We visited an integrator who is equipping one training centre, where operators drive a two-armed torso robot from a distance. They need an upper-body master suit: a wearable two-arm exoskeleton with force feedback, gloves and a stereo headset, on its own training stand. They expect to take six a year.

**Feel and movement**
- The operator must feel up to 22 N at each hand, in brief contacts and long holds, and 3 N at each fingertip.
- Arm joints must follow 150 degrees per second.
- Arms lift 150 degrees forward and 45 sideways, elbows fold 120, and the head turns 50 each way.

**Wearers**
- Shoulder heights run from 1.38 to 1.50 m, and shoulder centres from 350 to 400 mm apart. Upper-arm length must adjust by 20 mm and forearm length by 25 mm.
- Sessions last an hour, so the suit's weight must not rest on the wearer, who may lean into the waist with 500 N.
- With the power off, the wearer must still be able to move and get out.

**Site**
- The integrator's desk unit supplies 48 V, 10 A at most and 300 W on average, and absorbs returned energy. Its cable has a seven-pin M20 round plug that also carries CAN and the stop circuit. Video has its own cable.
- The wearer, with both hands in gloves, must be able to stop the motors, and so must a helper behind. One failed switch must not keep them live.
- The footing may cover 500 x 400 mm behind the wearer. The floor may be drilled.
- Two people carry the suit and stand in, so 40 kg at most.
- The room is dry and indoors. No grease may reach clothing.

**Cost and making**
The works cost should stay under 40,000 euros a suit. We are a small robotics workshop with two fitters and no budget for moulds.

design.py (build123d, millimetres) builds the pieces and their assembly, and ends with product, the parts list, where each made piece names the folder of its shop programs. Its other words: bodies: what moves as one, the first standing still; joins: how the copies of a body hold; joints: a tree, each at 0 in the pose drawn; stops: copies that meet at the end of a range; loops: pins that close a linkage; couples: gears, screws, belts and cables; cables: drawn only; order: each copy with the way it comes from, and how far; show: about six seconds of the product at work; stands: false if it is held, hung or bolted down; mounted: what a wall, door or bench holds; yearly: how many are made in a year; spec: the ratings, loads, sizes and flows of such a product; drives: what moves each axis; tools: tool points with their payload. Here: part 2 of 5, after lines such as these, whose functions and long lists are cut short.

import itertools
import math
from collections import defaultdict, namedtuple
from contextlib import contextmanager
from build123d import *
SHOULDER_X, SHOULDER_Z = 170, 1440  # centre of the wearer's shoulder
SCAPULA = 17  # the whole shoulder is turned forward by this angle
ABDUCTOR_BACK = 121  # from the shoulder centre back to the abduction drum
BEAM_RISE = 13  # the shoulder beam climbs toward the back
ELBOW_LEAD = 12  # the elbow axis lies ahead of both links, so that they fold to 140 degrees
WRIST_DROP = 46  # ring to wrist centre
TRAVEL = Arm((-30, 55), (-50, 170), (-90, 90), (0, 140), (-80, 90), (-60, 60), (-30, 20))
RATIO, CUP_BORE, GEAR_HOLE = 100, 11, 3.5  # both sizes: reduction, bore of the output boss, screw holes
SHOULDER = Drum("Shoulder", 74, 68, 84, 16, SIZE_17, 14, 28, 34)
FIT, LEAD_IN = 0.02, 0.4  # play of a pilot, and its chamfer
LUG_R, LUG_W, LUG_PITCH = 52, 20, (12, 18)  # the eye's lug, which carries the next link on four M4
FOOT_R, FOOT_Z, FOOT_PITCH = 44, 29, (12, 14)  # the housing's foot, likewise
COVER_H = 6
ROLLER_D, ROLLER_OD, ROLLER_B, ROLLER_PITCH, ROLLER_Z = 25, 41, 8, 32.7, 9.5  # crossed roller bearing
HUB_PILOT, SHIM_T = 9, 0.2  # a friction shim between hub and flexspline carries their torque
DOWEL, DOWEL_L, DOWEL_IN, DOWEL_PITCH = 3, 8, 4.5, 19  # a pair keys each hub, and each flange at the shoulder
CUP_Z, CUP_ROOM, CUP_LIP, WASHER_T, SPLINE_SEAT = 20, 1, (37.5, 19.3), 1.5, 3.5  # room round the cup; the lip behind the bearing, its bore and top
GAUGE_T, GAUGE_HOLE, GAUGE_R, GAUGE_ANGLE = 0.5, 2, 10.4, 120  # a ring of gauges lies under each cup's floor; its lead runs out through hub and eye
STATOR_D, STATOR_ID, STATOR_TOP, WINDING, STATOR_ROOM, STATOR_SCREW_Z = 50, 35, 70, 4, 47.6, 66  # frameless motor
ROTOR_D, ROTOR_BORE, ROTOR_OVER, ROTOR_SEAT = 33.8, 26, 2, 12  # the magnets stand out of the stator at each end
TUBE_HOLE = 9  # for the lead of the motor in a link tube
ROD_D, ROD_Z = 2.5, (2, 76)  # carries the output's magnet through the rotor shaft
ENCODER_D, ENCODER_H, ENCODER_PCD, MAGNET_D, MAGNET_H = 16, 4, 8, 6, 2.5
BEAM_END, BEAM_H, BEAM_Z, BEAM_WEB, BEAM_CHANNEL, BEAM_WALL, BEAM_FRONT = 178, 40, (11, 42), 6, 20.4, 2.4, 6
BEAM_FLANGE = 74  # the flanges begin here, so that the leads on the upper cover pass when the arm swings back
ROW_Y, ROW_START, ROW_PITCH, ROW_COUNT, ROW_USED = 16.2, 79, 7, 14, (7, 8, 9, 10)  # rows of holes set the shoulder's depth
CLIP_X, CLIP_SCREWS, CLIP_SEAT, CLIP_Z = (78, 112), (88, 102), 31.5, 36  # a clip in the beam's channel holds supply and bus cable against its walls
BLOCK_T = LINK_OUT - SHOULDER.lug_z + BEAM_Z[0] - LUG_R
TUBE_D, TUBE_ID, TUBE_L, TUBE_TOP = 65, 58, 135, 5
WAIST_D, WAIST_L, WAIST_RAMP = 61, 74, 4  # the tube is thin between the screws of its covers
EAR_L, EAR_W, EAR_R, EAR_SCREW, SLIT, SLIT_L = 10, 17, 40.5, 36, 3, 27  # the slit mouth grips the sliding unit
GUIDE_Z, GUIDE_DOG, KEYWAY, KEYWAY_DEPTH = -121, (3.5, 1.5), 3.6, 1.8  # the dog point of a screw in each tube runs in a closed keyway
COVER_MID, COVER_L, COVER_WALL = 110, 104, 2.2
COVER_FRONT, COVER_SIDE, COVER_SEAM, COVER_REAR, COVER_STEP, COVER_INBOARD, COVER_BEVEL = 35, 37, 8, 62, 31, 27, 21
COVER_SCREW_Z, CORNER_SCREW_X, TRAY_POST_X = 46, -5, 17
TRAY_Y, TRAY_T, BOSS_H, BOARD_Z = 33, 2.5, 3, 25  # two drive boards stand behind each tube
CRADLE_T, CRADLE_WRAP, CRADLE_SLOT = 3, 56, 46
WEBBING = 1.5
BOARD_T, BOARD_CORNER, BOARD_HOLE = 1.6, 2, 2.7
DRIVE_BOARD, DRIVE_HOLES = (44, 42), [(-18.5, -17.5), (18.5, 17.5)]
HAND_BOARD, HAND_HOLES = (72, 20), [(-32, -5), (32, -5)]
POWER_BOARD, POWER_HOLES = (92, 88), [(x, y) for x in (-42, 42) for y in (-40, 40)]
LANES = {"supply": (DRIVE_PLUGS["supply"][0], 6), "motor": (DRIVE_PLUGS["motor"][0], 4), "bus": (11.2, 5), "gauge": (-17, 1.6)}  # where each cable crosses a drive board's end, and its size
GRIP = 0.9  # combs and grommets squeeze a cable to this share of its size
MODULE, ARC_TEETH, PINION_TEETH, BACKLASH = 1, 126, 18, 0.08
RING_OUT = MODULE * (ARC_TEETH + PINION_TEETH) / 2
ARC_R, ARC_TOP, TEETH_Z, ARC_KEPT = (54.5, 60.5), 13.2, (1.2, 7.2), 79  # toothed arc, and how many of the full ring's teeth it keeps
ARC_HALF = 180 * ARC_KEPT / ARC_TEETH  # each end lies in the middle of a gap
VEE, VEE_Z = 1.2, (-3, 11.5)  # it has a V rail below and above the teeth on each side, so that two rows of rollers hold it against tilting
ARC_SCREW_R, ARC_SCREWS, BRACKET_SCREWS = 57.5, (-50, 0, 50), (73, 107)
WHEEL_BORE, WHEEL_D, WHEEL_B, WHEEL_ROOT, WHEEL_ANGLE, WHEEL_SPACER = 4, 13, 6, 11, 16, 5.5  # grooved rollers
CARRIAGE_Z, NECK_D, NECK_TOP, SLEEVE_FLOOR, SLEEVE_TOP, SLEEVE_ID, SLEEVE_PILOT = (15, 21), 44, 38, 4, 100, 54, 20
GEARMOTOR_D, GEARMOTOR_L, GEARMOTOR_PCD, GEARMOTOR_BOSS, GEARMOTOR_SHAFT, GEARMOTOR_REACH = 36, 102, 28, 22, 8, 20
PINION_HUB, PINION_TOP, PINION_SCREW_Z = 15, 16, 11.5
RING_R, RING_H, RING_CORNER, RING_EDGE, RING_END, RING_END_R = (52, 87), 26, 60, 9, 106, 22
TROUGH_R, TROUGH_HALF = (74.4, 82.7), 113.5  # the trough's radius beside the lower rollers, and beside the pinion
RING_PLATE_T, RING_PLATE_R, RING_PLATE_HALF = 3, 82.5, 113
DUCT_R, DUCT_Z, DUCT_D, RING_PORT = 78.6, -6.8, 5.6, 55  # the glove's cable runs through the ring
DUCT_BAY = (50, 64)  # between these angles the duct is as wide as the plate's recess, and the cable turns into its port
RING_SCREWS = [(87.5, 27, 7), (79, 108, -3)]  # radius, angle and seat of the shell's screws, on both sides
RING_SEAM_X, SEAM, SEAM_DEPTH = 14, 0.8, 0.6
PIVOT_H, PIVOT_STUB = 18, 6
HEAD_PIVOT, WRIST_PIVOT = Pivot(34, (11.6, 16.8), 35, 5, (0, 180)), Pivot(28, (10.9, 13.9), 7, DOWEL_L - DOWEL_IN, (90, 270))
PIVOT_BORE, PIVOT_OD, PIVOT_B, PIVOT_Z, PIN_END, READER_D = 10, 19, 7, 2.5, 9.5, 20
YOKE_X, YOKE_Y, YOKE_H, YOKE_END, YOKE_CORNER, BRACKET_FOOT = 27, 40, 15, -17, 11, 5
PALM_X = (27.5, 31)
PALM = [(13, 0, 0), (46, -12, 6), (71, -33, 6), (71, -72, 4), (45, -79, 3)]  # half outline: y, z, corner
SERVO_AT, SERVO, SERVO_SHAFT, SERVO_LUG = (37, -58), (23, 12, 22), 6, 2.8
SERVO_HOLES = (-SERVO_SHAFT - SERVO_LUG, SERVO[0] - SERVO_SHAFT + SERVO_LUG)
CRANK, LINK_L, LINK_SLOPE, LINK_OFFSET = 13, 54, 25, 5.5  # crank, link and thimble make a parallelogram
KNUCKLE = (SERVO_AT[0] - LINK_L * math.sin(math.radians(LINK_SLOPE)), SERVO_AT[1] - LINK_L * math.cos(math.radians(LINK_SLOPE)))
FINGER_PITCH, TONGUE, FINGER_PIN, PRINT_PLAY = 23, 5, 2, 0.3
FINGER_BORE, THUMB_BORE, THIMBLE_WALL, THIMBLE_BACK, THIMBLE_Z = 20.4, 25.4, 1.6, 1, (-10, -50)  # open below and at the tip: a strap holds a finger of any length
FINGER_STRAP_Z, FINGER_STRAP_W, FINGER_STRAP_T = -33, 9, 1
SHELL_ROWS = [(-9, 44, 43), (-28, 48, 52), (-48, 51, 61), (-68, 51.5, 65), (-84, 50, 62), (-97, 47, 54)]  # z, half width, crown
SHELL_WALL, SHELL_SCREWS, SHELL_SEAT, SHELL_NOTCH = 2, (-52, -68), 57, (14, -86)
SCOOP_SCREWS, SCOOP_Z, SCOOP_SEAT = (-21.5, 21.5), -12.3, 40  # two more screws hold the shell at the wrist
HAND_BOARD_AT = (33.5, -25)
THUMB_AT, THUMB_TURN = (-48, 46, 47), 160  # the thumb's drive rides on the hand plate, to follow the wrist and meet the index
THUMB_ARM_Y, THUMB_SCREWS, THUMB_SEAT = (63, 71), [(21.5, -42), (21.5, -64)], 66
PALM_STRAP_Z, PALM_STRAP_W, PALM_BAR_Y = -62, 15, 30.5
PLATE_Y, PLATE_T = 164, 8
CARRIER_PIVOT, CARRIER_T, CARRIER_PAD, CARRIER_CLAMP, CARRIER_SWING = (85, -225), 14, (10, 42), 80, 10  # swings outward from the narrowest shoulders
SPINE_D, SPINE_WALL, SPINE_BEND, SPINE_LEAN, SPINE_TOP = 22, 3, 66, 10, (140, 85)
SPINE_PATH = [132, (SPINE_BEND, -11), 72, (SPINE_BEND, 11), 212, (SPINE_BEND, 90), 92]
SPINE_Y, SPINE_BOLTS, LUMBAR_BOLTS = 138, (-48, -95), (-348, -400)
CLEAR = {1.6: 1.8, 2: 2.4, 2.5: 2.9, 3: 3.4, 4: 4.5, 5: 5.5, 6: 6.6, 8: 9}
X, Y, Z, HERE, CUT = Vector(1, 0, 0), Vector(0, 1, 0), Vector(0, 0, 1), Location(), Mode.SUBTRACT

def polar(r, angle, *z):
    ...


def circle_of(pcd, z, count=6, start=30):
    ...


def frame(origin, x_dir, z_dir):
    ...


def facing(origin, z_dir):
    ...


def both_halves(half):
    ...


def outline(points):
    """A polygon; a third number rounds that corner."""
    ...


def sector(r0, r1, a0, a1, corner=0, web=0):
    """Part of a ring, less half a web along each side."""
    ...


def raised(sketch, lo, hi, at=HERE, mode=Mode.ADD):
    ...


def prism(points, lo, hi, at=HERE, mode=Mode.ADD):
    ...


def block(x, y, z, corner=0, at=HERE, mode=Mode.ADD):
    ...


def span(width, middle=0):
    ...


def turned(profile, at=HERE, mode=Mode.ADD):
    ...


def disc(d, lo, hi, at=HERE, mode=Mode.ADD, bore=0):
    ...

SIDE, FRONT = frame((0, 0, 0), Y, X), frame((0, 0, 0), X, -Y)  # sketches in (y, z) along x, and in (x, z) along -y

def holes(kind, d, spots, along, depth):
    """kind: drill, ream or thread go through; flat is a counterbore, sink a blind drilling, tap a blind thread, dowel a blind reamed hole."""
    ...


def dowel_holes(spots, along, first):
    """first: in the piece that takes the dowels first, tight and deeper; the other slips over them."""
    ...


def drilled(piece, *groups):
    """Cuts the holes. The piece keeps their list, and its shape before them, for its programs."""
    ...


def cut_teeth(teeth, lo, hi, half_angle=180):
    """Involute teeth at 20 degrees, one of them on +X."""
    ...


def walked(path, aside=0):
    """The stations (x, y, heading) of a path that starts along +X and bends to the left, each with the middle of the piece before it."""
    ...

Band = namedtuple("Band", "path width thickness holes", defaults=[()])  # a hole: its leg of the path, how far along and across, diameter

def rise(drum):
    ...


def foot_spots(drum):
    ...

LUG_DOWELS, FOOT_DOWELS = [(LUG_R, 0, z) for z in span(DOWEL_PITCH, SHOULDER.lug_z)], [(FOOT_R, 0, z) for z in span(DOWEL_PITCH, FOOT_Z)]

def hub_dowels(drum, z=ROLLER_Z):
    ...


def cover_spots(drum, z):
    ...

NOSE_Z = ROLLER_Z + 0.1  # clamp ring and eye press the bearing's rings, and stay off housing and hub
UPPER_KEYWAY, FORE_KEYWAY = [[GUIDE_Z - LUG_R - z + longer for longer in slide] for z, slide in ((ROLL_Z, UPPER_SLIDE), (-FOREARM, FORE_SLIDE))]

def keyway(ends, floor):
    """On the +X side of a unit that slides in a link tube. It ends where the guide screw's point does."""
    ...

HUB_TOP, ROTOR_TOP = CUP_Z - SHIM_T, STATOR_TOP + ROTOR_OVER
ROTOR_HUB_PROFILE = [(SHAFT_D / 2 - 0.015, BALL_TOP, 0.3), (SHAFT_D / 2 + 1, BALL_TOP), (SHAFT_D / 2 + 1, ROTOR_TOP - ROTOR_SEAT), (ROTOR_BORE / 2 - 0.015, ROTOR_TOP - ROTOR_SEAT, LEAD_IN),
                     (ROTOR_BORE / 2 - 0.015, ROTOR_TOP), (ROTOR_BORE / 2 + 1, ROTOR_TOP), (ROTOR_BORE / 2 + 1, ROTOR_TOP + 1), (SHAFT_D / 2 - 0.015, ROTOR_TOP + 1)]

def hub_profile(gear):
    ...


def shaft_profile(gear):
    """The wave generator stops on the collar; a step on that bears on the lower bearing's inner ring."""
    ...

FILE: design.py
def make_output_hub(drum):
    gear = drum.gear
    with BuildPart() as hub:
        turned(hub_profile(gear))
        lead = holes("flat", 6, [polar(gear.boss / 2 - 1.5, GAUGE_ANGLE, HUB_TOP)], -Z, 1.4) + holes("drill", GAUGE_HOLE, [polar(GAUGE_R, GAUGE_ANGLE, NOSE_Z)], Z, HUB_TOP - NOSE_Z)
        return drilled(hub, holes("drill", CLEAR[3], circle_of(gear.bolts, NOSE_Z), Z, HUB_TOP - NOSE_Z), dowel_holes(hub_dowels(drum, NOSE_Z), Z, False), lead)


def make_friction_shim(gear):
    with BuildPart() as shim:
        disc(gear.boss, 0, SHIM_T, bore=CUP_BORE + 0.2)
        return drilled(shim, holes("drill", GEAR_HOLE, circle_of(gear.bolts, 0), Z, SHIM_T))


def make_cup_washer(gear):
    with BuildPart() as washer:
        disc(math.floor(gear.boss + 1), 0, WASHER_T, bore=CUP_BORE - 1)
        return drilled(washer, holes("drill", CLEAR[3], circle_of(gear.bolts, WASHER_T), -Z, WASHER_T))


def make_rotor_shaft(gear):
    with BuildPart() as shaft:
        turned(shaft_profile(gear))
    return shaft.part


def make_rotor_hub():
    with BuildPart() as hub:
        turned(ROTOR_HUB_PROFILE)
    return hub.part


def make_encoder_rod(drum):
    with BuildPart() as rod:
        disc(ROD_D, ROD_Z[0], ROD_Z[1] + rise(drum))
    return rod.part


COVER_SEAT, COVER_NOTCH = -2.5, 60


def make_drum_cover(drum):
    with BuildPart() as cover:
        disc(drum.cover, -COVER_H, 0)
        fillet(cover.edges().filter_by(GeomType.CIRCLE).sort_by(Axis.Z)[0], 3.5)
        disc(drum.body - 17, 2 - COVER_H, 0, mode=CUT)  # room for the torque gauge's lead
        block((0, drum.cover), span(3.4), (-3.4, 0), at=Rot(0, 0, COVER_NOTCH), mode=CUT)  # its way out
        return drilled(cover, holes("drill", CLEAR[2], cover_spots(drum, 0), -Z, COVER_H), holes("flat", 4.4, cover_spots(drum, -COVER_H), Z, COVER_H + COVER_SEAT))


# ---- bought parts of the drums
def make_roller_ring(outer):
    r, h, mid = ROLLER_PITCH / 2, 2.1, ROLLER_B / 2
    with BuildPart() as ring:
        if outer:
            turned([(r + 0.25, 0), (ROLLER_OD / 2, 0, 0.4), (ROLLER_OD / 2, ROLLER_B, 0.4), (r + 0.25, ROLLER_B), (r + 0.25, mid + h), (r + 0.25 + h, mid), (r + 0.25, mid - h)])
        else:  # the row of rollers is drawn as one ridge
            turned([(ROLLER_D / 2, 0, 0.4), (r - 0.25, 0), (r - 0.25, mid - h), (r, mid - h), (r + h, mid), (r, mid + h), (r - 0.25, mid + h), (r - 0.25, ROLLER_B), (ROLLER_D / 2, ROLLER_B, 0.4)])
    return ring.part


def make_ball_ring(bore, outside, width, outer):
    r, mid, h = (2 * bore + outside) / 6, width / 2, 0.7
    with BuildPart() as ring:
        if outer:
            turned([(r + 0.05, 0), (outside / 2, 0), (outside / 2, width), (r + 0.05, width), (r + 0.05, mid + h), (r + 0.05 + h, mid), (r + 0.05, mid - h)])
        else:  # the balls are drawn as one ridge
            turned([(bore / 2, 0), (r, 0), (r, mid - h), (r + h, mid), (r, mid + h), (r, width), (bore / 2, width)])
    return ring.part


def make_stator(stack):
    coil = (STATOR_ID / 2 + 1.3, STATOR_D / 2 - 1.6)
    with BuildPart() as stator:
        turned([(STATOR_ID / 2, 0), (coil[0], 0), (coil[0], 0.7 - WINDING, 1), (coil[1], 0.7 - WINDING, 1), (coil[1], 0), (STATOR_D / 2, 0), (STATOR_D / 2, stack),
                (coil[1], stack), (coil[1], stack + WINDING, 1), (coil[0], stack + WINDING, 1), (coil[0], stack), (STATOR_ID / 2, stack)])
        raised(sector(STATOR_ID / 2 + 0.4, coil[1] - 0.5, 100, 260), stack + WINDING, stack + WINDING + 1.2)  # Hall sensor board
    return stator.part


def make_rotor(stack):
    with BuildPart() as rotor:
        disc(ROTOR_D, -stack - 2 * ROTOR_OVER, 0, bore=ROTOR_BORE)
    return rotor.part


def make_encoder():
    with BuildPart() as reader:
        disc(ENCODER_D, 0, ENCODER_H)
        return drilled(reader, holes("thread", 1.6, circle_of(ENCODER_PCD, ENCODER_H, 3), -Z, ENCODER_H - 0.5))


def make_encoder_magnet():
    with BuildPart() as magnet:
        disc(MAGNET_D, 0, MAGNET_H, bore=ROD_D + 0.04)
    return magnet.part


def make_gauge(gear):
    """The cup's floor lies inside the output bearing, so it feels the joint's torque and no side load."""
    with BuildPart() as gauge:
        disc(round(0.86 * gear.teeth), -GAUGE_T, 0, bore=gear.boss + 1)
    return gauge.part


# ======================================================================== shoulder
def make_shoulder_beam():
    lo, hi = BEAM_Z
    with BuildPart() as beam:
        wall, bay, front = BEAM_CHANNEL / 2, 13.2, FOOT_R + BEAM_FRONT  # the bay takes the heads of the foot's screws
        half = [(wall + BEAM_WALL, BEAM_END, 0), (wall + BEAM_WALL, front + 12, 4.2), (bay + BEAM_WALL, front + 8, 3), (bay + BEAM_WALL, FOOT_R, 0)]
        web = [(BEAM_H / 2, BEAM_END, 3), (BEAM_H / 2, BEAM_FLANGE, 3), (wall + BEAM_WALL, BEAM_FLANGE, 3.5), *half[1:]]
        for side_view, heights in ((web, (lo, lo + BEAM_WEB)), (half, (lo + BEAM_WEB, hi))):
            prism([(x, y, r) for y, x, r in both_halves(side_view)], *heights)
        prism([(x, y, r) for y, x, r in both_halves([(wall, BEAM_END + 10, 0), (wall, front + 11, 2), (bay, front + 7, 4.2), (bay, front, 3.2)])], lo + BEAM_WEB, hi, mode=CUT)
        rows = [(ROW_START + ROW_PITCH * k, y, lo + BEAM_WEB) for k in range(ROW_COUNT) for y in (-ROW_Y, ROW_Y)]
        return drilled(beam, holes("drill", CLEAR[3], [(x, y, lo) for x, y, _ in rows], Z, BEAM_WEB), holes("thread", 3, [(x, 0, lo) for x in CLIP_SCREWS], Z, BEAM_WEB),
                       holes("drill", CLEAR[4], foot_spots(SHOULDER), X, BEAM_FRONT), dowel_holes(FOOT_DOWELS, X, False))


def clip_lane(name):
    return (BEAM_CHANNEL - GRIP * LANES[name][1]) / 2 * (1 if name == "bus" else -1)


def make_cable_clip():
    """It is turned end for end on the right beam."""
    floor, top = BEAM_Z[0] + BEAM_WEB, BEAM_Z[1] + 1
    with BuildPart() as clip:
        block(CLIP_X, span(BEAM_CHANNEL - PRINT_PLAY), (CLIP_SEAT - 2, top))
        fillet(clip.edges().group_by(Axis.Z)[-1], 1.5)
        for name in ("bus", "supply"):
            y, d = clip_lane(name), GRIP * LANES[name][1]
            disc(d, *CLIP_X, SIDE * Pos(y, CLIP_Z), CUT)
            block(CLIP_X, (y, 2 * y), span(d, CLIP_Z), mode=CUT)
        for x in CLIP_SCREWS:
            disc(8, floor, CLIP_SEAT, Pos(x, 0))
            block(span(6.2, x), span(13), (top - 2.5, top), 3, mode=CUT)
        spots = [(x, 0, top) for x in CLIP_SCREWS]
        return drilled(clip, holes("drill", CLEAR[3], spots, -Z, top - floor), holes("flat", 6, spots, -Z, top - CLIP_SEAT))


def block_spots(side):
    """In the block's plane, about the abduction axis at the middle of its lug: the lug's screws, and the beam's."""
    lug = [(x, y) for x in span(LUG_PITCH[1]) for y in span(LUG_PITCH[0])]
    along = [Rot(0, 0, BEAM_RISE) * Pos(ROW_START + ROW_PITCH * k, y) for k in ROW_USED for y in (-ROW_Y, ROW_Y)]
    return lug, [(side * (p.position.X - ABDUCTOR_BACK - SHOULDER.lug_z), p.position.Y) for p in along]


BLOCK_SEAT = 9  # under the heads of the lug's screws


def make_shoulder_block(side):
    lug, beam = block_spots(side)
    with BuildPart() as spacer:
        prism([(side * x, y, 5) for x, y in ((-16, -12), (16, -12), (22, 18), (13, 56), (-21, 49))], 0, BLOCK_T)
        disc(16, 0, BLOCK_T, Pos(side * 0.5, 31), CUT)
        return drilled(spacer, holes("drill", CLEAR[4], [(*p, BLOCK_T) for p in lug], -Z, BLOCK_T), holes("flat", 7.5, [(*p, BLOCK_T) for p in lug], -Z, BLOCK_T - BLOCK_SEAT),
                       holes("tap", 3, [(*p, BLOCK_T) for p in beam], -Z, 8), dowel_holes([(x, 0, 0) for x in span(DOWEL_PITCH)], Z, False))


# ======================================================================== links
TUBE_MID = LUG_R - COVER_MID  # the tube's z runs from its closed end; here lies the middle of its covers
WAIST = [(TUBE_D / 2, WAIST_L / 2 + WAIST_RAMP), (WAIST_D / 2, WAIST_L / 2), (WAIST_D / 2, -WAIST_L / 2), (TUBE_D / 2, -WAIST_L / 2 - WAIST_RAMP)]
TUBE_PROFILE = [(0, 0), (TUBE_D / 2, 0, 1), *[(r, TUBE_MID + z) for r, z in WAIST], (TUBE_D / 2, -TUBE_L), (TUBE_ID / 2, -TUBE_L, 0.6), (TUBE_ID / 2, -TUBE_TOP), (0, -TUBE_TOP)]
EAR_SEAT = EAR_W / 2


def tube_spots(lead, z):
    return [(x, y + lead, z) for x in span(LUG_PITCH[1]) for y in span(LUG_PITCH[0])]


def make_link_tube():
    with BuildPart() as tube:
        turned(TUBE_PROFILE)
        with BuildSketch() as ears:
            Circle(TUBE_D / 2)
            Rectangle(EAR_R, EAR_W, align=(Align.MIN, Align.CENTER))
            fillet([v for v in ears.vertices() if 0 < v.X < TUBE_D / 2 and abs(v.Y) > 1], 1.5)
            Circle(TUBE_ID / 2 + 1, mode=CUT)
        extrude(Pos(0, 0, -TUBE_L) * ears.sketch, amount=EAR_L)
        with BuildSketch(Plane.YZ):
            with Locations((0, -TUBE_L)):
                SlotOverall(2 * SLIT_L, SLIT, rotation=90)
        extrude(amount=EAR_R, mode=CUT)
        ear = Vector(EAR_SCREW, EAR_SEAT, EAR_L / 2 - TUBE_L)
        return drilled(tube, holes("drill", CLEAR[4], tube_spots(-ELBOW_LEAD, 0) + tube_spots(ELBOW_LEAD, 0), -Z, TUBE_TOP),
                       holes("drill", CLEAR[4], [ear], -Y, EAR_SEAT), holes("thread", 4, [ear - Y * EAR_W], Y, EAR_SEAT),
                       *[holes("thread", 3, [way * TUBE_D / 2 + Z * (TUBE_MID + z) for z in span(2 * COVER_SCREW_Z)], -way, 4) for way in (X, -X)],
                       *[holes("drill", TUBE_HOLE, [way * WAIST_D / 2 + Z * TUBE_MID], -way, 3) + holes("thread", 5, [way * TUBE_D / 2 + Z * GUIDE_Z], -way, 4) +
                         holes("thread", 2, [way * TUBE_D / 2 + Vector(CORNER_SCREW_X, 0, TUBE_MID + z) for z in span(2 * COVER_SCREW_Z)], -way, 5) for way in (Y, -Y)])  # one set for either arm


TUBE_ROOM, COVER_END, COVER_SCREW_SEAT, CORNER_SCREW_SEAT = TUBE_D + 0.4, COVER_L / 2 - 2.5, TUBE_ID / 2 + 6.5, TUBE_ID / 2 + 4.6


def make_front_cover():
    with BuildPart() as cover:
        prism([(-30, -COVER_FRONT), (COVER_SIDE, -COVER_FRONT, 26), (COVER_SIDE, 20), (-30, 20)], *span(COVER_L))
        fillet(cover.edges().filter_by(Axis.Z, reverse=True).filter_by(lambda e: e.center().X > -29 and e.center().Y < 19), 3)
        block((-10, 50), (-50, COVER_SEAM - 0.3), span(COVER_L), mode=Mode.INTERSECT)
        prism([(-30, COVER_WALL - COVER_FRONT), (COVER_SIDE - COVER_WALL, COVER_WALL - COVER_FRONT, 24), (COVER_SIDE - COVER_WALL, 20), (-30, 20)], -COVER_END, COVER_END, mode=CUT)
        for z in span(2 * COVER_SCREW_Z):
            disc(10, TUBE_D / 2 - 1, COVER_SIDE - 1, facing((0, 0, z), X))
            disc(8, TUBE_D / 2, COVER_FRONT - 1, facing((CORNER_SCREW_X, 0, z), -Y))
        disc(TUBE_D, *span(COVER_L), mode=CUT)
        block((-30, 0), (-TUBE_D / 2, 20), span(COVER_L), mode=CUT)  # it slides on from outboard
        spots = [(COVER_SIDE, 0, z) for z in span(2 * COVER_SCREW_Z)]
        corners = [(CORNER_SCREW_X, -COVER_FRONT, z) for z in span(2 * COVER_SCREW_Z)]
        return drilled(cover, holes("drill", CLEAR[3], spots, -X, 8), holes("flat", 6.2, spots, -X, COVER_SIDE - COVER_SCREW_SEAT),
                       holes("drill", CLEAR[2], corners, Y, 4), holes("flat", 4.2, corners, Y, COVER_FRONT - CORNER_SCREW_SEAT))


COMB_H, COMB_W, COMB_TOP = 5, 39, 3  # the cables leave this far above the underside of a board
CABLE_Y = TRAY_Y + TRAY_T + BOSS_H + COMB_H


def make_rear_cover(bevel=0):
    """bevel: the end, +1 or -1, that is cut back to pass under the shoulder beam."""
    def box(inset, start):
        side, step, rear, inboard, end = COVER_SIDE - inset, COVER_STEP - inset, COVER_REAR - inset, inset - COVER_INBOARD, COVER_END if inset else COVER_L / 2
        with BuildPart() as solid:
            prism([(side, start), (side, 29 - inset / 2, 5 - inset), (step, 38 - inset / 2, 5 + inset), (step, rear, 8 - inset), (inboard, rear, 5 - inset), (inboard, start)], -end, end)
            if not inset:
                fillet(solid.edges().filter_by(Axis.Z, reverse=True).filter_by(lambda e: e.center().Y > start + 0.1), 2.4)
            if bevel:
                back = COVER_BEVEL + 1.4 * inset + 10
                prism([(COVER_REAR + 10 - back - 10, bevel * (COVER_L / 2 + 10)), (COVER_REAR + 10, bevel * (COVER_L / 2 + 10)), (COVER_REAR + 10, bevel * (COVER_L / 2 - back))], -50, 50, SIDE, CUT)
        return solid.part

    with BuildPart() as cover:
        add(box(0, COVER_SEAM + 0.3))
        add(box(COVER_WALL, 0), mode=CUT)
        disc(TUBE_ROOM, *span(COVER_L), mode=CUT)
        block((-40, 0), (0, 24), span(COVER_L), mode=CUT)
        for end in (-1, 1):  # both ends are open down to the rim, so that the cover lifts off its cables
            block(span(COMB_W + 1), (0, CABLE_Y + COMB_TOP + 4), (end * 40, end * 60), 3, mode=CUT)
        return drilled(cover, holes("drill", 3.2, [(x, COVER_REAR, 0) for x in (-TRAY_POST_X, TRAY_POST_X)], -Y, COVER_WALL))


CRADLE_SINK = 1.8  # the heads of its screws lie below the face that the arm touches


def cuff_centre(cuff):
    return -(COVER_SCREW_SEAT + CRADLE_SINK + cuff.r)


def cuff_band(cuff):
    return Band([3, (cuff.r - 0.2, 360 - 2 * CRADLE_SLOT + 4), 3], cuff.width, WEBBING)


def tray_boards():
    return [frame((0, TRAY_Y + TRAY_T + BOSS_H, z), X * way, Y) for z, way in ((BOARD_Z, 1), (-BOARD_Z, -1))]


def make_cuff_cradle(cuff):
    """Holds the arm's straps on the inboard side of a tube, and the drive boards behind it."""
    arm, half, tray = Pos(cuff_centre(cuff), 0), COVER_END - 0.4, TRAY_Y + TRAY_T
    wing = polar(cuff.r + 1, 36)
    with BuildPart() as cradle:
        raised(sector(cuff.r, cuff.r + CRADLE_T, -CRADLE_WRAP, CRADLE_WRAP), *span(COVER_L), arm)
        block((-COVER_SCREW_SEAT, 2 - WAIST_D / 2), span(16), span(COVER_L))
        for z in ((-COVER_L / 2, -COVER_END), (COVER_END, COVER_L / 2)):  # end ribs
            prism([(cuff_centre(cuff) + wing[0], -wing[1]), (-10.4, 3 - COVER_FRONT), (-10.4, 23.6), (-COVER_INBOARD - 0.4, 23.6), (cuff_centre(cuff) + wing[0], wing[1])], *z)
        raised(sector(WAIST_D / 2 - 1, WAIST_D / 2 + 2.7, 135, 175), *span(WAIST_L))  # web to the board tray
        block((-24.2, -21.8), (21, tray), (-half, half))
        block((-24.2, 24.2), (TRAY_Y, tray), (-half, half))
        turned([(0, COVER_L / 2), (TUBE_D / 2, COVER_L / 2), *[(r + 0.2 * (r < TUBE_D / 2), z - math.copysign(0.3, z)) for r, z in WAIST], (TUBE_D / 2, -COVER_L / 2), (0, -COVER_L / 2)], mode=CUT)
        disc(2 * cuff.r, *span(COVER_L), arm, CUT)
        for z in cuff.straps:
            for angle in (-CRADLE_SLOT - 1, CRADLE_SLOT + 1):
                block(span(8, cuff.r + 1), span(6.5), span(cuff.width + 3, z), at=arm * Rot(0, 0, angle), mode=CUT)
        posts = [facing((x, tray, 0), Y) for x in (-TRAY_POST_X, TRAY_POST_X)]
        bosses = [board * Pos(*p) for board in tray_boards() for p in DRIVE_HOLES]
        for post in posts:
            disc(7, 0, COVER_REAR - COVER_WALL - tray, post)
        for boss in bosses:
            disc(5.4, -BOSS_H, 0, boss)
        for board in tray_boards():  # a comb at each end grips the cables
            comb, thick = board * frame((0, -DRIVE_BOARD[1] / 2 - 0.4, COMB_H), X, -Y), half - BOARD_Z - DRIVE_BOARD[1] / 2 - 0.4
            block(span(COMB_W), (tray - CABLE_Y, COMB_TOP), (0, thick), at=comb)
            for x, d in LANES.values():
                disc(GRIP * d, 0, thick, comb * Pos(x, 0), CUT)
                block(span(0.75 * d, x), (0, COMB_TOP), (0, thick), at=comb, mode=CUT)
        screws = [(cuff_centre(cuff) + cuff.r - 0.5, 0, z) for z in span(2 * COVER_SCREW_Z)]
        return drilled(cradle, holes("drill", CLEAR[3], screws, X, 8), holes("flat", 6.2, screws, X, CRADLE_SINK + 0.5), holes("drill", TUBE_HOLE, [(0, TRAY_Y, 0)], Y, TRAY_T),
                       holes("flat", 2.3, [(x, COVER_REAR - COVER_WALL, 0) for x in (-TRAY_POST_X, TRAY_POST_X)], -Y, 9), holes("drill", 1.7, [b.position for b in bosses], -Y, BOSS_H + TRAY_T))


def make_board(size, spots):
    with BuildPart() as board:
        block(span(size[0]), span(size[1]), (0, BOARD_T), BOARD_CORNER)
        return drilled(board, holes("drill", BOARD_HOLE, [(*p, 0) for p in spots], Z, BOARD_T))


def make_drive_board():
    return make_board(DRIVE_BOARD, DRIVE_HOLES)


def make_hand_board():
    return make_board(HAND_BOARD, HAND_HOLES)


def make_power_board():
    return make_board(POWER_BOARD, POWER_HOLES)


# ======================================================================== forearm drive and ring
GEARMOTOR_Z = CARRIAGE_Z[1] + SLEEVE_FLOOR
SLEEVE_PROFILE = [(8.25, CARRIAGE_Z[1] - 1.5), (SLEEVE_PILOT / 2 - FIT, CARRIAGE_Z[1] - 1.5, LEAD_IN), (SLEEVE_PILOT / 2 - FIT, CARRIAGE_Z[1]), (NECK_D / 2, CARRIAGE_Z[1], 0.5), (NECK_D / 2, NECK_TOP - 2),
                  (TUBE_ID / 2 - FIT, NECK_TOP - 2, 2), (TUBE_ID / 2 - FIT, SLEEVE_TOP, 0.6), (SLEEVE_ID / 2, SLEEVE_TOP), (SLEEVE_ID / 2, NECK_TOP + 1), (GEARMOTOR_D / 2 + 1, NECK_TOP + 1),
                  (GEARMOTOR_D / 2 + 1, GEARMOTOR_Z), (GEARMOTOR_BOSS / 2 + FIT, GEARMOTOR_Z, LEAD_IN), (GEARMOTOR_BOSS / 2 + FIT, GEARMOTOR_Z - 2.6), (8.25, GEARMOTOR_Z - 2.6)]
CARRIAGE_SEAT, WHEEL_TOP, RING_BOTTOM = CARRIAGE_Z[0] + 3.2, VEE_Z[1] + WHEEL_B / 2, -RING_H / 2


def gearmotor_spots(z):
    return circle_of(GEARMOTOR_PCD, z, 4, 45)


def wheel_spots(z):
    """About the forearm's drive axis: two axles inside the arc, which are set against it in wide holes, and two outside."""
    radii = (ARC_R[0] - VEE - WHEEL_ROOT / 2 - 0.04, ARC_R[1] + VEE + WHEEL_ROOT / 2 + 0.04)
    return [Vector(polar(r, a, z)) - X * RING_OUT for r in radii for a in (-WHEEL_ANGLE, WHEEL_ANGLE)]


def make_forearm_sleeve():
    with BuildPart() as sleeve:
        turned(SLEEVE_PROFILE)
        keyway(FORE_KEYWAY, SLEEVE_ID / 2 - 0.5)
        return drilled(sleeve, holes("drill", CLEAR[3], gearmotor_spots(CARRIAGE_Z[1]), Z, SLEEVE_FLOOR))


def make_carriage():
    lo, hi = CARRIAGE_Z
    with BuildPart() as carriage:
        prism([(x, y, r) for y, x, r in both_halves([(18, -32, 5), (25, -6, 8), (19, 21, 14)])], lo, hi)
        for spot in wheel_spots(0):
            disc(WHEEL_BORE + 2.6, WHEEL_TOP, lo, Pos(spot))
        disc(SLEEVE_PILOT, lo, hi, mode=CUT)
        return drilled(carriage, holes("drill", CLEAR[3], gearmotor_spots(lo), Z, hi - lo), holes("flat", 6, gearmotor_spots(lo), Z, CARRIAGE_SEAT - lo),
                       holes("drill", CLEAR[WHEEL_BORE], wheel_spots(WHEEL_TOP)[:2], Z, hi - WHEEL_TOP), holes("thread", WHEEL_BORE, wheel_spots(WHEEL_TOP)[2:], Z, hi - WHEEL_TOP))


PINION_R, ARC_TIP = MODULE * (PINION_TEETH / 2 + 1), MODULE * (ARC_TEETH / 2 + 1)
PINION_FACE, ARC_FOOT = (TEETH_Z[0] - 0.5, TEETH_Z[1] + 0.5), RING_BOTTOM + RING_PLATE_T
PINION_PROFILE = [(GEARMOTOR_SHAFT / 2, PINION_FACE[0]), *[(PINION_R, z) for z in PINION_FACE], (PINION_HUB / 2, PINION_FACE[1]), (PINION_HUB / 2, PINION_TOP, LEAD_IN), (GEARMOTOR_SHAFT / 2, PINION_TOP, LEAD_IN)]


def rail(r, way, z):
    return [(r, z - way * VEE), (r + way * VEE, z), (r, z + way * VEE)]


ARC_PROFILE = [(ARC_R[0], ARC_FOOT), (ARC_R[1], ARC_FOOT), *rail(ARC_R[1], 1, VEE_Z[0]), (ARC_R[1], TEETH_Z[0]), *[(ARC_TIP, z) for z in TEETH_Z], (ARC_R[1], TEETH_Z[1]), *rail(ARC_R[1], 1, VEE_Z[1]),
               (ARC_R[1], ARC_TOP), (ARC_R[0], ARC_TOP), *rail(ARC_R[0], -1, VEE_Z[1]), *rail(ARC_R[0], -1, VEE_Z[0])]


def arc_spots(z, angles=(*ARC_SCREWS, *BRACKET_SCREWS, *[-a for a in BRACKET_SCREWS])):
    return [polar(ARC_SCREW_R, a, z) for a in angles]


def make_pinion():
    with BuildPart() as pinion:
        turned(PINION_PROFILE)
        cut_teeth(PINION_TEETH, *PINION_FACE)
        return drilled(pinion, holes("thread", 3, [(PINION_HUB / 2, 0, PINION_SCREW_Z)], -X, 4.2))


def make_toothed_arc():
    with BuildPart() as arc:
        turned(ARC_PROFILE)
        raised(sector(40, 70, ARC_HALF, 360 - ARC_HALF), ARC_FOOT, ARC_TOP, mode=CUT)
        cut_teeth(ARC_TEETH, *TEETH_Z, ARC_HALF)
        return drilled(arc, holes("tap", 3, arc_spots(ARC_FOOT), Z, 9.5))


def make_gearmotor():
    with BuildPart() as motor:
        turned([(GEARMOTOR_SHAFT / 2 + 0.03, -2.5), (GEARMOTOR_BOSS / 2, -2.5), (GEARMOTOR_BOSS / 2, 0), (GEARMOTOR_D / 2, 0, 0.5), (GEARMOTOR_D / 2, GEARMOTOR_L - 12),
                (GEARMOTOR_D / 2 - 3, GEARMOTOR_L - 12), (GEARMOTOR_D / 2 - 3, GEARMOTOR_L, 1), (0, GEARMOTOR_L), (0, 14.1), (GEARMOTOR_SHAFT / 2 + 0.03, 14.1)])
        return drilled(motor, holes("thread", 3, gearmotor_spots(0), Z, 7.5))


def make_gearmotor_shaft():
    with BuildPart() as shaft:
        turned([(0, -GEARMOTOR_REACH), (GEARMOTOR_SHAFT / 2 - 0.01, -GEARMOTOR_REACH, 0.4), (GEARMOTOR_SHAFT / 2 - 0.01, 14), (0, 14)])
        block((GEARMOTOR_SHAFT / 2 - 1, 6), span(10), (-GEARMOTOR_REACH, -5), mode=CUT)
    return shaft.part


def make_ring_roller():  # its outer ring turns on balls round the inner one, which the screw clamps; drawn as one piece
    r, groove = WHEEL_D / 2, (WHEEL_D - WHEEL_ROOT) / 2
    with BuildPart() as wheel:
        turned([(WHEEL_BORE / 2, -WHEEL_B / 2), (r, -WHEEL_B / 2), (r, -groove), (WHEEL_ROOT / 2, 0), (r, groove), (r, WHEEL_B / 2), (WHEEL_BORE / 2, WHEEL_B / 2)])
    return wheel.part


def ring_screws():
    return [Vector(polar(r, way * angle, seat)) for r, angle, seat in RING_SCREWS for way in (-1, 1)]


def ring_plate_outline(play=0):
    with BuildSketch() as shape:
        add(sector(RING_R[0] - 5 * play, RING_PLATE_R + play, -RING_PLATE_HALF - play, RING_PLATE_HALF + play, 3))
        for way in (-1, 1):  # ears for the shell's screws
            r, angle, _ = RING_SCREWS[0]
            with Locations(Rot(0, 0, way * angle) * Pos(r - 5, 0)):
                SlotCenterToCenter(10, 8 + 2 * play)
    return shape.sketch


def ring_port(way):
    return facing(polar(DUCT_R, way * RING_PORT, DUCT_Z), polar(1, way * 2 * RING_PORT, 0))

def make_ring_shell():
    r, end = RING_R[1], Vector(polar(RING_R[1] - RING_END_R, RING_END))
    with BuildPart() as shell:
        with BuildSketch(Plane.XY.offset(RING_BOTTOM)):
            with BuildLine():
                FilletPolyline((r, 0), (r, r), (0, r), radius=RING_CORNER)
                ThreePointArc((0, r), polar(r, 98), polar(r, RING_END))
                ThreePointArc(polar(r, RING_END), end + Vector(polar(RING_END_R, RING_END + 90)), polar(r - 2 * RING_END_R, RING_END))
                ThreePointArc(polar(r - 2 * RING_END_R, RING_END), polar(r - 2 * RING_END_R, 50), (r - 2 * RING_END_R, 0))
                mirror(about=Plane.XZ)
            make_face()
        extrude(amount=RING_H)
        fillet(shell.edges().filter_by(Axis.Z, reverse=True), RING_EDGE)
        disc(2 * RING_R[0], *span(RING_H), mode=CUT)
        for radius, floor in zip(TROUGH_R, (RING_BOTTOM, PINION_FACE[0] - 0.7)):  # trough for arc, rollers and pinion; its ends stop the rollers
            raised(sector(40, radius, -TROUGH_HALF, TROUGH_HALF), floor, RING_H, mode=CUT)
        raised(ring_plate_outline(PRINT_PLAY), RING_BOTTOM, ARC_FOOT, mode=CUT)
        raised(sector(*span(DUCT_D, DUCT_R), -RING_PORT, RING_PORT), RING_BOTTOM, DUCT_Z + DUCT_D / 2, mode=CUT)  # cable duct, which the plate closes
        for way in (-1, 1):  # a bay at each end of it
            raised(sector(DUCT_R - DUCT_D / 2, RING_PLATE_R + PRINT_PLAY, *sorted(way * a for a in DUCT_BAY)), RING_BOTTOM, DUCT_Z + DUCT_D / 2, mode=CUT)
        for way in (-1, 1):  # a seam round each arm of the ring
            with BuildSketch(mode=Mode.PRIVATE) as skin:
                Rectangle(RING_H + 2, 2 * RING_EDGE + 4)
                with Locations((0, -10)):
                    RectangleRounded(RING_H - 2 * SEAM_DEPTH, 2 * RING_EDGE + 20 - 2 * SEAM_DEPTH, RING_EDGE - SEAM_DEPTH, mode=CUT)
            raised(skin.sketch, *span(SEAM), frame((RING_SEAM_X, way * (r - RING_EDGE), 0), Z, X * -way), CUT)
        ports = [holes("drill", DUCT_D - 0.1, [ring_port(way).position], Plane(ring_port(way)).z_dir, 50) for way in (-1, 1)]
        return drilled(shell, *[holes("drill", CLEAR[3], [spot], -Z, spot.Z - RING_BOTTOM) + holes("flat", 6.4, [spot], Z, RING_H) for spot in ring_screws()], *ports)


def make_ring_plate():
    with BuildPart() as plate:
        raised(ring_plate_outline(), 0, RING_PLATE_T)
        return drilled(plate, holes("drill", CLEAR[3], arc_spots(RING_PLATE_T), -Z, RING_PLATE_T), holes("thread", 3, [(*tuple(spot)[:2], RING_PLATE_T) for spot in ring_screws()], -Z, RING_PLATE_T))


# ======================================================================== sensing pivots
MAGNET_Z = PIVOT_Z + PIVOT_B + 1
READER_Z = MAGNET_Z + MAGNET_H + 0.8
PIN_KNURL, PIN_HEAD = PIN_END + 0.08, PIVOT_BORE + 2
PIVOT_SEAT = PIVOT_OD + FIT  # reamed; the bearing is glued in
AXLE_END, AXLE_SEAT, AXLE_SCREW = 7, -3.2, 5  # the glove's axle: its spigot in the yoke, and the seat and size of the screw that draws it up


def pin_head(rows):
    up = (rows - 1) * PIVOT_B
    return [(PIVOT_BORE / 2, PIVOT_Z + PIVOT_B + up), (PIN_HEAD / 2, PIVOT_Z + PIVOT_B + up), (PIN_HEAD / 2, MAGNET_Z + up), (ROD_D / 2, MAGNET_Z + up), (ROD_D / 2, MAGNET_Z + MAGNET_H + up, 0.2), (0, MAGNET_Z + MAGNET_H + up)]


PIN_PROFILE = [(0, 0.2 - PIVOT_STUB), (PIN_KNURL / 2, 0.2 - PIVOT_STUB, LEAD_IN), (PIN_KNURL / 2, PIVOT_Z), (PIVOT_BORE / 2, PIVOT_Z + 0.6), *pin_head(1)]
AXLE_PROFILE = [(0, AXLE_SEAT + 0.3), (AXLE_END / 2 - FIT / 2, AXLE_SEAT + 0.3, 0.3), (AXLE_END / 2 - FIT / 2, 0.3), (PIVOT_BORE / 2, 0.3, LEAD_IN), *pin_head(2)]


def pivot_boss(at, pivot, rows=1):
    top = PIVOT_H + (rows - 1) * PIVOT_B
    turned([(0, 0.5), (pivot.d / 2, 0.5), (pivot.d / 2, top, 1.2), (0, top)], at)


def pivot_seat(at, pivot, swing, rows=1, beyond=0):
    """Seats for bearings and encoder, and the two grooves whose ends stop the turning part."""
    rim, reader, up = PIVOT_OD / 2 - 1, READER_D / 2 + 0.05, (rows - 1) * PIVOT_B
    turned([(0, 0.5), (rim, 0.5), (rim, PIVOT_Z), (PIVOT_SEAT / 2, PIVOT_Z), (PIVOT_SEAT / 2, READER_Z + up, 0.3), (reader, READER_Z + up), (reader, PIVOT_H + up + beyond), (0, PIVOT_H + up + beyond)], at, CUT)
    for angle in pivot.stop_at:
        raised(sector(pivot.stop_r[0] - 0.3, pivot.stop_r[1] + 0.5, angle + swing[0] - pivot.stop_half, angle + swing[1] + pivot.stop_half), 0.5, pivot.stop_h + 0.4, at, CUT)


def pivot_stub(at, kind="drill"):
    """The turning part's boss and stop lugs, at the head. Gives the hole for the pin."""
    collar, (d, radii, half, high, places) = PIN_HEAD / 2 + 0.4, HEAD_PIVOT
    turned([(0, -PIVOT_STUB), (d / 2, -PIVOT_STUB, 1), (d / 2, 0), (collar, 0), (collar, PIVOT_Z), (0, PIVOT_Z)], at)
    for angle in places:
        raised(sector(*radii, angle - half, angle + half), 0, high, at)
    return holes(kind, PIN_END, [(at * Pos(0, 0, PIVOT_Z)).position], -Plane(at).z_dir, PIVOT_Z + PIVOT_STUB)


def make_glove_axle():
    """Its screw clamps two bearings and a spacer to the yoke, so that the stack carries the forearm's torque."""
    with BuildPart() as axle:
        turned(AXLE_PROFILE)
        return drilled(axle, holes("tap", AXLE_SCREW, [(0, 0, AXLE_PROFILE[0][1])], Z, 13))


def make_pivot_pin():
    """Its thin end is knurled; its nose takes the encoder's magnet."""
    with BuildPart() as pin:
        turned(PIN_PROFILE)
    return pin.part


# ======================================================================== wrist and glove
FLEX_PIVOT, DEVIATION_PIVOT = frame((0, YOKE_Y, 0), -Z, Y), frame((YOKE_X, 0, 0), Z, X)
UNDER_RING = WRIST_DROP + RING_BOTTOM


def make_wrist_bracket():
    with BuildPart() as bracket:
        pivot_boss(FLEX_PIVOT, WRIST_PIVOT)
        block(span(18), (YOKE_Y + 7, YOKE_Y + PIVOT_H), (0, UNDER_RING), 2)
        block(span(44), (50, 62), (UNDER_RING - BRACKET_FOOT, UNDER_RING), 4)
        pivot_seat(FLEX_PIVOT, WRIST_PIVOT, TRAVEL.wrist)
        return drilled(bracket, holes("drill", CLEAR[3], arc_spots(UNDER_RING, BRACKET_SCREWS), -Z, BRACKET_FOOT))


YOKE_PIVOTS, STOP_PINS = (FLEX_PIVOT, Rot(0, 0, 180) * FLEX_PIVOT, DEVIATION_PIVOT), [polar(sum(WRIST_PIVOT.stop_r) / 2, angle, 0) for angle in WRIST_PIVOT.stop_at]


def make_wrist_yoke():
    x, y, inner = YOKE_X - PIVOT_STUB, YOKE_Y - PIVOT_STUB, YOKE_CORNER - PIVOT_STUB + 2
    with BuildPart() as yoke:
        prism([(a, b, r) for b, a, r in both_halves([(y, x, inner), (y, YOKE_END, 2), (YOKE_Y, YOKE_END, 2), (YOKE_Y, YOKE_X, YOKE_CORNER)])], *span(YOKE_H))
        pins = [holes("dowel", DOWEL - 0.03, [(at * Pos(spot)).position for spot in STOP_PINS], -Plane(at).z_dir, DOWEL_IN) for at in YOKE_PIVOTS]
        pivots = [holes("ream", d, [at.position], -Plane(at).z_dir, PIVOT_STUB) for at, d in zip(YOKE_PIVOTS, (PIN_END, PIN_END, AXLE_END))]
        return drilled(yoke, *pins, *pivots, holes("flat", 10, [(x, 0, 0)], X, PIVOT_STUB + AXLE_SEAT))


Finger = namedtuple("Finger", "name y way offset")  # way: the side that its servo lies on


def fingers(side):
    front = -side
    return [Finger(name, front * k * FINGER_PITCH, front * math.copysign(1, k), front * math.copysign(LINK_OFFSET, k) * (1 if abs(k) > 1 else -1))
            for name, k in (("index", 1.5), ("middle finger", 0.5), ("ring finger", -0.5), ("little finger", -1.5))]


def thumb(side):
    return Finger("thumb", 0, -side, -side * LINK_OFFSET), Pos(THUMB_AT[0], -side * THUMB_AT[1], THUMB_AT[2]) * Rot(0, 0, -side * THUMB_TURN)


def servo_place(finger):
    return frame((SERVO_AT[0], finger.y + finger.offset + 7 * finger.way, SERVO_AT[1]), Z, Y * -finger.way)


def servo_screws(finger):
    return [(servo_place(finger) * Pos(x, 0, -SERVO[2] / 2)).position for x in SERVO_HOLES]


def finger_mount(finger, at=HERE):
    """The tongue that carries a thimble, and the pads for its servo."""
    tongue = at * frame((KNUCKLE[0], finger.y, KNUCKLE[1]), (math.sin(math.radians(LINK_SLOPE)), 0, math.cos(math.radians(LINK_SLOPE))), Y)
    prism([(0, -3.5), (33, -3.5), (38, -1.5), (38, 0), (30, 3.5), (0, 3.5)], *span(TONGUE), tongue)
    disc(8, *span(TONGUE), tongue)
    disc(FINGER_PIN + PRINT_PLAY, *span(TONGUE), tongue, CUT)
    for spot in servo_screws(finger):
        block(span(8, spot.Y), span(5.2, spot.Z), (PALM_X[1], SERVO_AT[0] - 1), at=at * SIDE)
        disc(1.7, PALM_X[0] + 1, SERVO_AT[0], at * SIDE * Pos(spot.Y, spot.Z), CUT)


HAND_BOARD_PLACE = SIDE * Pos(0, HAND_BOARD_AT[1], HAND_BOARD_AT[0])


def make_hand_plate(side):
    with BuildPart() as plate:
        prism(both_halves(PALM), *PALM_X, SIDE)
        pivot_boss(DEVIATION_PIVOT, WRIST_PIVOT, 2)
        prism([(PALM_X[1], -33), (44, -10), (44, 10), (PALM_X[1], 33)], -10.5, -7)  # gusset that leads the forearm's torque into the plate
        block((THUMB_SCREWS[0][0] - 5, PALM_X[0]), (-THUMB_ARM_Y[0], 9 - THUMB_ARM_Y[0]), (THUMB_SCREWS[1][1] - 6, THUMB_SCREWS[0][1] + 6))  # seat of the thumb's arm
        for x, z in THUMB_SCREWS:
            disc(2.3, THUMB_ARM_Y[0] - 9, THUMB_ARM_Y[0], FRONT * Pos(x, z), CUT)
        for y in SCOOP_SCREWS:
            disc(5, PALM_X[1], SCOOP_SEAT, SIDE * Pos(y, SCOOP_Z))
            disc(1.7, SCOOP_SEAT - 7, SCOOP_SEAT, SIDE * Pos(y, SCOOP_Z), CUT)
        for y in (-PALM_BAR_Y, PALM_BAR_Y):  # bars for the palm strap
            block((PALM_X[0] - WEBBING - 3.3, PALM_X[0]), span(5, y), span(PALM_STRAP_W + 7, PALM_STRAP_Z))
            block((PALM_X[0] - WEBBING - 0.3, PALM_X[0]), span(5, y), span(PALM_STRAP_W + 1, PALM_STRAP_Z), mode=CUT)
        pivot_seat(DEVIATION_PIVOT, WRIST_PIVOT, TRAVEL.deviation, 2)
        block(span(5.6), (SHELL_SCREWS[1] - 4, SHELL_SCREWS[0] + 4), (PALM_X[1], SHELL_SEAT), 2, SIDE)  # rib under the shell
        for finger in fingers(1):
            finger_mount(finger)
        bosses = [HAND_BOARD_PLACE * Pos(*p) for p in HAND_HOLES]
        for boss in bosses:
            disc(5.4, PALM_X[1] - HAND_BOARD_AT[0], 0, boss)
            disc(1.7, PALM_X[0] - HAND_BOARD_AT[0], 0, boss, CUT)
        for z in SHELL_SCREWS:
            disc(1.7, SHELL_SEAT - 7, SHELL_SEAT, SIDE * Pos(0, z), CUT)
        if side < 0:
            mirror(about=Plane.XZ, mode=Mode.REPLACE)
    return plate.part


def make_hand_shell(side):
    def hump(inset):
        rows = [(z + inset * way, half - inset, crown - inset * 1.15) for (z, half, crown), way in zip(SHELL_ROWS, (-1, 0, 0, 0, 0, -1))]
        with BuildPart() as solid:
            loft([Pos(0, 0, z) * outline([(12, -half), (crown, -half, 11 - inset), (crown, half, 11 - inset), (12, half)]) for z, half, crown in rows])
            prism([(70, -74 + inset), (57 - inset, -80 + inset / 2), (46 - inset, -102), (70, -102)], -60, inset - 3, FRONT, CUT)  # step over the two small fingers
        return solid.part

    with BuildPart() as shell:
        add(hump(0))
        add(hump(SHELL_WALL), mode=CUT)
        for z, high in zip(SHELL_SCREWS, (4, 6.6)):
            disc(8, SHELL_SEAT, SHELL_SEAT + high, SIDE * Pos(0, z))
        block((0, PALM_X[1]), span(120), (0, -110), mode=CUT)
        with BuildSketch(Plane.YZ):  # hollow for the wrist
            with Locations((0, -2)):
                Ellipse(30, 12.6)
        extrude(amount=70, mode=CUT)
        block((0, SCOOP_SEAT), span(70), (0, -11), mode=CUT)  # the plate's gusset stands in it
        for y in SCOOP_SCREWS:
            disc(7, SCOOP_SEAT, SCOOP_SEAT + 4.6, SIDE * Pos(y, SCOOP_Z))
            disc(CLEAR[2], SCOOP_SEAT, 70, SIDE * Pos(y, SCOOP_Z), CUT)
            disc(4.8, SCOOP_SEAT + 2, 70, SIDE * Pos(y, SCOOP_Z), CUT)
        block(span(SHELL_NOTCH[0], -SHELL_NOTCH[0] / 2 - 2), (-110, SHELL_NOTCH[1]), (0, 70), 3, SIDE, CUT)  # notch over the middle finger
        for y in ((45, 60), (-60, -45)):  # the outer servos stand out of both sides
            block((20, SERVO_AT[0] + 8.5), y, (SERVO_AT[1] - 13, SERVO_AT[1] + 24), mode=CUT)
        block((20, SERVO_AT[0] + 3), (-60, -45), (SERVO_AT[1] + 24, -29.5), mode=CUT)  # way in for the thumb's lead
        disc(5, 40, 55, frame((PALM_X[1] + 6.5, 0, -24), Z, -Y), CUT)  # the glove's cable snaps in from the rim
        block((PALM_X[1], PALM_X[1] + 6.5), (-55, -40), span(4.2, -24), mode=CUT)
        for z in SHELL_SCREWS:
            disc(CLEAR[2], SHELL_SEAT, 70, SIDE * Pos(0, z), CUT)
            disc(4.8, SHELL_SEAT + 2, 70, SIDE * Pos(0, z), CUT)
        if side < 0:
            mirror(about=Plane.XZ, mode=Mode.REPLACE)
    return shell.part


def make_thumb_base(side):
    finger, at = thumb(-1)
    (x, top), (_, low), root = *THUMB_SCREWS, (at * Pos(PALM_X[1], -10, -79)).position
    with BuildPart() as base:
        prism([(-19, -79, 3), (36, -79, 4), (36, -72), (31, -33, 3), (16, -33, 3), (-6, -48, 8), (-19, -56, 3)], *PALM_X, at * SIDE)
        prism([(PALM_X[0], top + 6), (PALM_X[0], low - 6), (x - 8, low - 6, 6), (-30, top - 7, 30), (root.X, root.Z), (root.X, root.Z + 22), (root.X + 5, root.Z + 22, 4), (-30, top + 11, 30)],
              -THUMB_ARM_Y[1], -THUMB_ARM_Y[0], FRONT)
        block((PALM_X[1], 50), span(60), (-79, 0), at=at, mode=CUT)
        finger_mount(finger, at)
        prism([(PALM_X[0], -64), (49, -66, 6), (52, -84, 8), (27, -113, 8), (10, -108, 6), (PALM_X[0], -79)], 11, 14, at * FRONT)  # guard
        for across, z, d in ((41, -77, 11), (29, -95, 8)):
            disc(d, 11, 14, at * FRONT * Pos(across, z), CUT)
        for spot in THUMB_SCREWS:
            disc(3.2, -THUMB_ARM_Y[1], -THUMB_ARM_Y[0], FRONT * Pos(*spot), CUT)
            disc(6.2, -THUMB_ARM_Y[1], -THUMB_SEAT, FRONT * Pos(*spot), CUT)
        if side > 0:
            mirror(about=Plane.XZ, mode=Mode.REPLACE)
    return base.part


def finger_axis(bore):
    return THIMBLE_BACK - THIMBLE_WALL - bore / 2


def make_thimble(bore):
    r, (top, tip), x, gap = bore / 2 + THIMBLE_WALL, THIMBLE_Z, finger_axis(bore), TONGUE / 2 + PRINT_PLAY
    strap = span(FINGER_STRAP_W + 1, FINGER_STRAP_Z)
    with BuildPart() as thimble:
        disc(2 * r, tip, top, Pos(x, 0))
        prism([(x + 2, top + 1), (x - 4, top - 10, 4), (x - 4, tip + 9, 9), (THIMBLE_BACK + 1, tip, 5), (THIMBLE_BACK + 1, top + 1)], *span(bore + 2.2), FRONT, Mode.INTERSECT)
        with BuildPart(mode=CUT):  # the strap takes the place of the sides, and lies over the back
            block((-40, 10), span(40), strap)
            disc(bore, *strap, Pos(x + THIMBLE_WALL, 0), CUT)
        block((-40, x + 0.3 * bore), span(40), strap, mode=CUT)
        for y in ((gap, gap + 2.2), (-gap - 2.2, -gap)):  # cheeks for the pivot and for the link's pin
            prism([(-4, 4, 3.9), (CRANK + 4.5, 4, 3.4), (CRANK + 4.5, -3, 3), (5, -13, 8), (0, strap[1] + 1), (-4, strap[1] + 1)], *y, FRONT)
        turned([(0, tip), (bore / 2, tip), (bore / 2, top - 3), (bore / 2 + 0.8, top), (bore / 2 + 0.8, top + 0.5), (0, top + 0.5)], Pos(x, 0), CUT)
        for pin in (0, CRANK):
            disc(FINGER_PIN - 0.04, -r, r, FRONT * Pos(pin, 0), CUT)
    return thimble.part


def finger_strap(bore):
    """Hook and loop; it starts under the finger, goes over the thimble's back, and laps itself."""
    r = bore / 2 + FINGER_STRAP_T
    return Band([1, (r, 130), THIMBLE_WALL, (r, 180), THIMBLE_WALL + FINGER_STRAP_T + 0.5, (r + FINGER_STRAP_T / 2, 120), 1], FINGER_STRAP_W, FINGER_STRAP_T)


def make_finger_link():
    """Cranked, so that its two ends run in different planes."""
    side_view = [(0, -2), (11, -2, 3), (29, LINK_OFFSET - 2, 3), (LINK_L, LINK_OFFSET - 2), (LINK_L, LINK_OFFSET + 2), (28, LINK_OFFSET + 2, 3), (10, 2, 3), (0, 2)]
    with BuildPart() as link:
        prism(side_view, *span(5.4), FRONT)
        for x, z in ((0, span(TONGUE)), (LINK_L, span(4, LINK_OFFSET))):
            disc(6.6, *z, Pos(x, 0))
            disc(FINGER_PIN + PRINT_PLAY, *z, Pos(x, 0), CUT)
    return link.part


SERVO_SPLINE, CRANK_Z = (5, 3.7), (1.2, 4.7)


def make_finger_crank():
    with BuildPart() as crank:
        prism([(0, -4.4), (CRANK, -3.1), (CRANK, 3.1), (0, 4.4)], *CRANK_Z)
        disc(9, *CRANK_Z)
        disc(6.4, *CRANK_Z, Pos(CRANK, 0))
        disc(SERVO_SPLINE[0] - 0.04, 0, SERVO_SPLINE[1], mode=CUT)
        disc(CLEAR[2], *CRANK_Z, mode=CUT)
        disc(FINGER_PIN - 0.04, *CRANK_Z, Pos(CRANK, 0), CUT)
    return crank.part


def make_servo():
    length, thick, tall = SERVO
    with BuildPart() as case:
        block((-SERVO_SHAFT, length - SERVO_SHAFT), span(thick), (-tall, 0), 1.5)
        block((SERVO_HOLES[0] - 2.6, SERVO_HOLES[1] + 2.6), span(8, -tall / 2), span(2), 1.5, FRONT)
        disc(SERVO_SPLINE[0] + 0.06, -6, 0, mode=CUT)
        return drilled(case, holes("drill", CLEAR[2], [(x, -1, -tall / 2) for x in SERVO_HOLES], Y, 2))


def make_servo_output():
    with BuildPart() as shaft:
        disc(SERVO_SPLINE[0], -5.95, SERVO_SPLINE[1])
        disc(2, -3, SERVO_SPLINE[1], mode=CUT)
    return shaft.part


PALM_STRAP = Band([8, (8, 90), 8, (16, 90), 52, (16, 90), 8, (8, 90), 8], PALM_STRAP_W, WEBBING)


# ======================================================================== back unit and stand
def shoulder_base(side):
    return Pos(side * SHOULDER_X, 0, SHOULDER_Z) * Rot(0, 0, 90 - 90 * side - side * SCAPULA)


def abductor_place(side):
    return shoulder_base(side) * frame((0, side * ABDUCTOR_BACK, 0), -Z, Y * side)


BACK = Pos(0, 0, SHOULDER_Z)
PLATE_PLACE, BOX_PLACE = BACK * Pos(0, PLATE_Y + PLATE_T) * FRONT, BACK * frame((0, PLATE_Y + PLATE_T, 0), -X, Y)
CARRIER_SLOPE, CARRIER_SEAT = 55, 11.9


def carrier_place(side):
    return PLATE_PLACE * Pos(side * CARRIER_PIVOT[0], CARRIER_PIVOT[1], PLATE_T)


def clamp_spot(side, swing=0):
    x, y = polar(CARRIER_CLAMP, CARRIER_SLOPE + swing)
    return side * x, y


def carrier_spots(side):
    return [(carrier_place(side).inverse() * abductor_place(side) * Pos(spot)).position - Y * CARRIER_PAD[0] for spot in foot_spots(SHOULDER)]


def carrier_dowels(side):
    return [(carrier_place(side).inverse() * abductor_place(side) * Pos(spot)).position for spot in FOOT_DOWELS]


def make_shoulder_carrier(side):
    top = -FOOT_R - CARRIER_PIVOT[1]
    low, flip = top - CARRIER_PAD[0], lambda points: [(side * p[0], *p[1:]) for p in points]
    with BuildPart() as carrier:
        prism(flip([(-21, -6, 12), (10, -24, 12), (66, 60, 30), (113, low, 12), (148, low, 2), (148, top, 2), (87, top, 4), (15, 77, 30)]), 0, CARRIER_T)
        prism(flip([(90, low, 2), (148, low, 2), (148, top, 2), (90, top, 2)]), CARRIER_T, CARRIER_PAD[1])
        prism(flip([(2, 20, 4.2), (21, 10, 4.2), (44, 46, 4.2), (18, 61, 4.2)]), 0, CARRIER_T, mode=CUT)  # a window below the clamp; above it, where the arm twists it, the carrier is solid
        with BuildSketch():
            with BuildLine(mode=Mode.PRIVATE):
                slot = ThreePointArc(*[clamp_spot(side, swing) for swing in (0, CARRIER_SWING / 2, CARRIER_SWING)])
            SlotArc(slot, 6.2)
        extrude(amount=CARRIER_T, mode=CUT)
        return drilled(carrier, holes("ream", 8.05, [(0, 0, CARRIER_T)], -Z, CARRIER_T), holes("flat", 14, [(0, 0, CARRIER_T)], -Z, CARRIER_T - CARRIER_SEAT),
                       holes("drill", CLEAR[4], [spot + Y * CARRIER_PAD[0] for spot in carrier_spots(side)], -Y, CARRIER_PAD[0]), dowel_holes(carrier_dowels(side), -Y, False))


def spine_x(z):
    return SPINE_TOP[0] - (SPINE_TOP[1] - z) * math.tan(math.radians(SPINE_LEAN))


SPINE_STATIONS = walked(SPINE_PATH)
SPINE_RISE, SPINE_KINK = SPINE_STATIONS[-1][1][0], SPINE_STATIONS[4][1][1]
LUMBAR_Y = SPINE_Y + SPINE_KINK - SPINE_D / 2
SPINE_END_Y, NECK_SCREW = SPINE_Y + SPINE_KINK - SPINE_STATIONS[-1][1][1], 30


def spine_up(side):
    return Vector(side * math.sin(math.radians(SPINE_LEAN)), 0, math.cos(math.radians(SPINE_LEAN)))
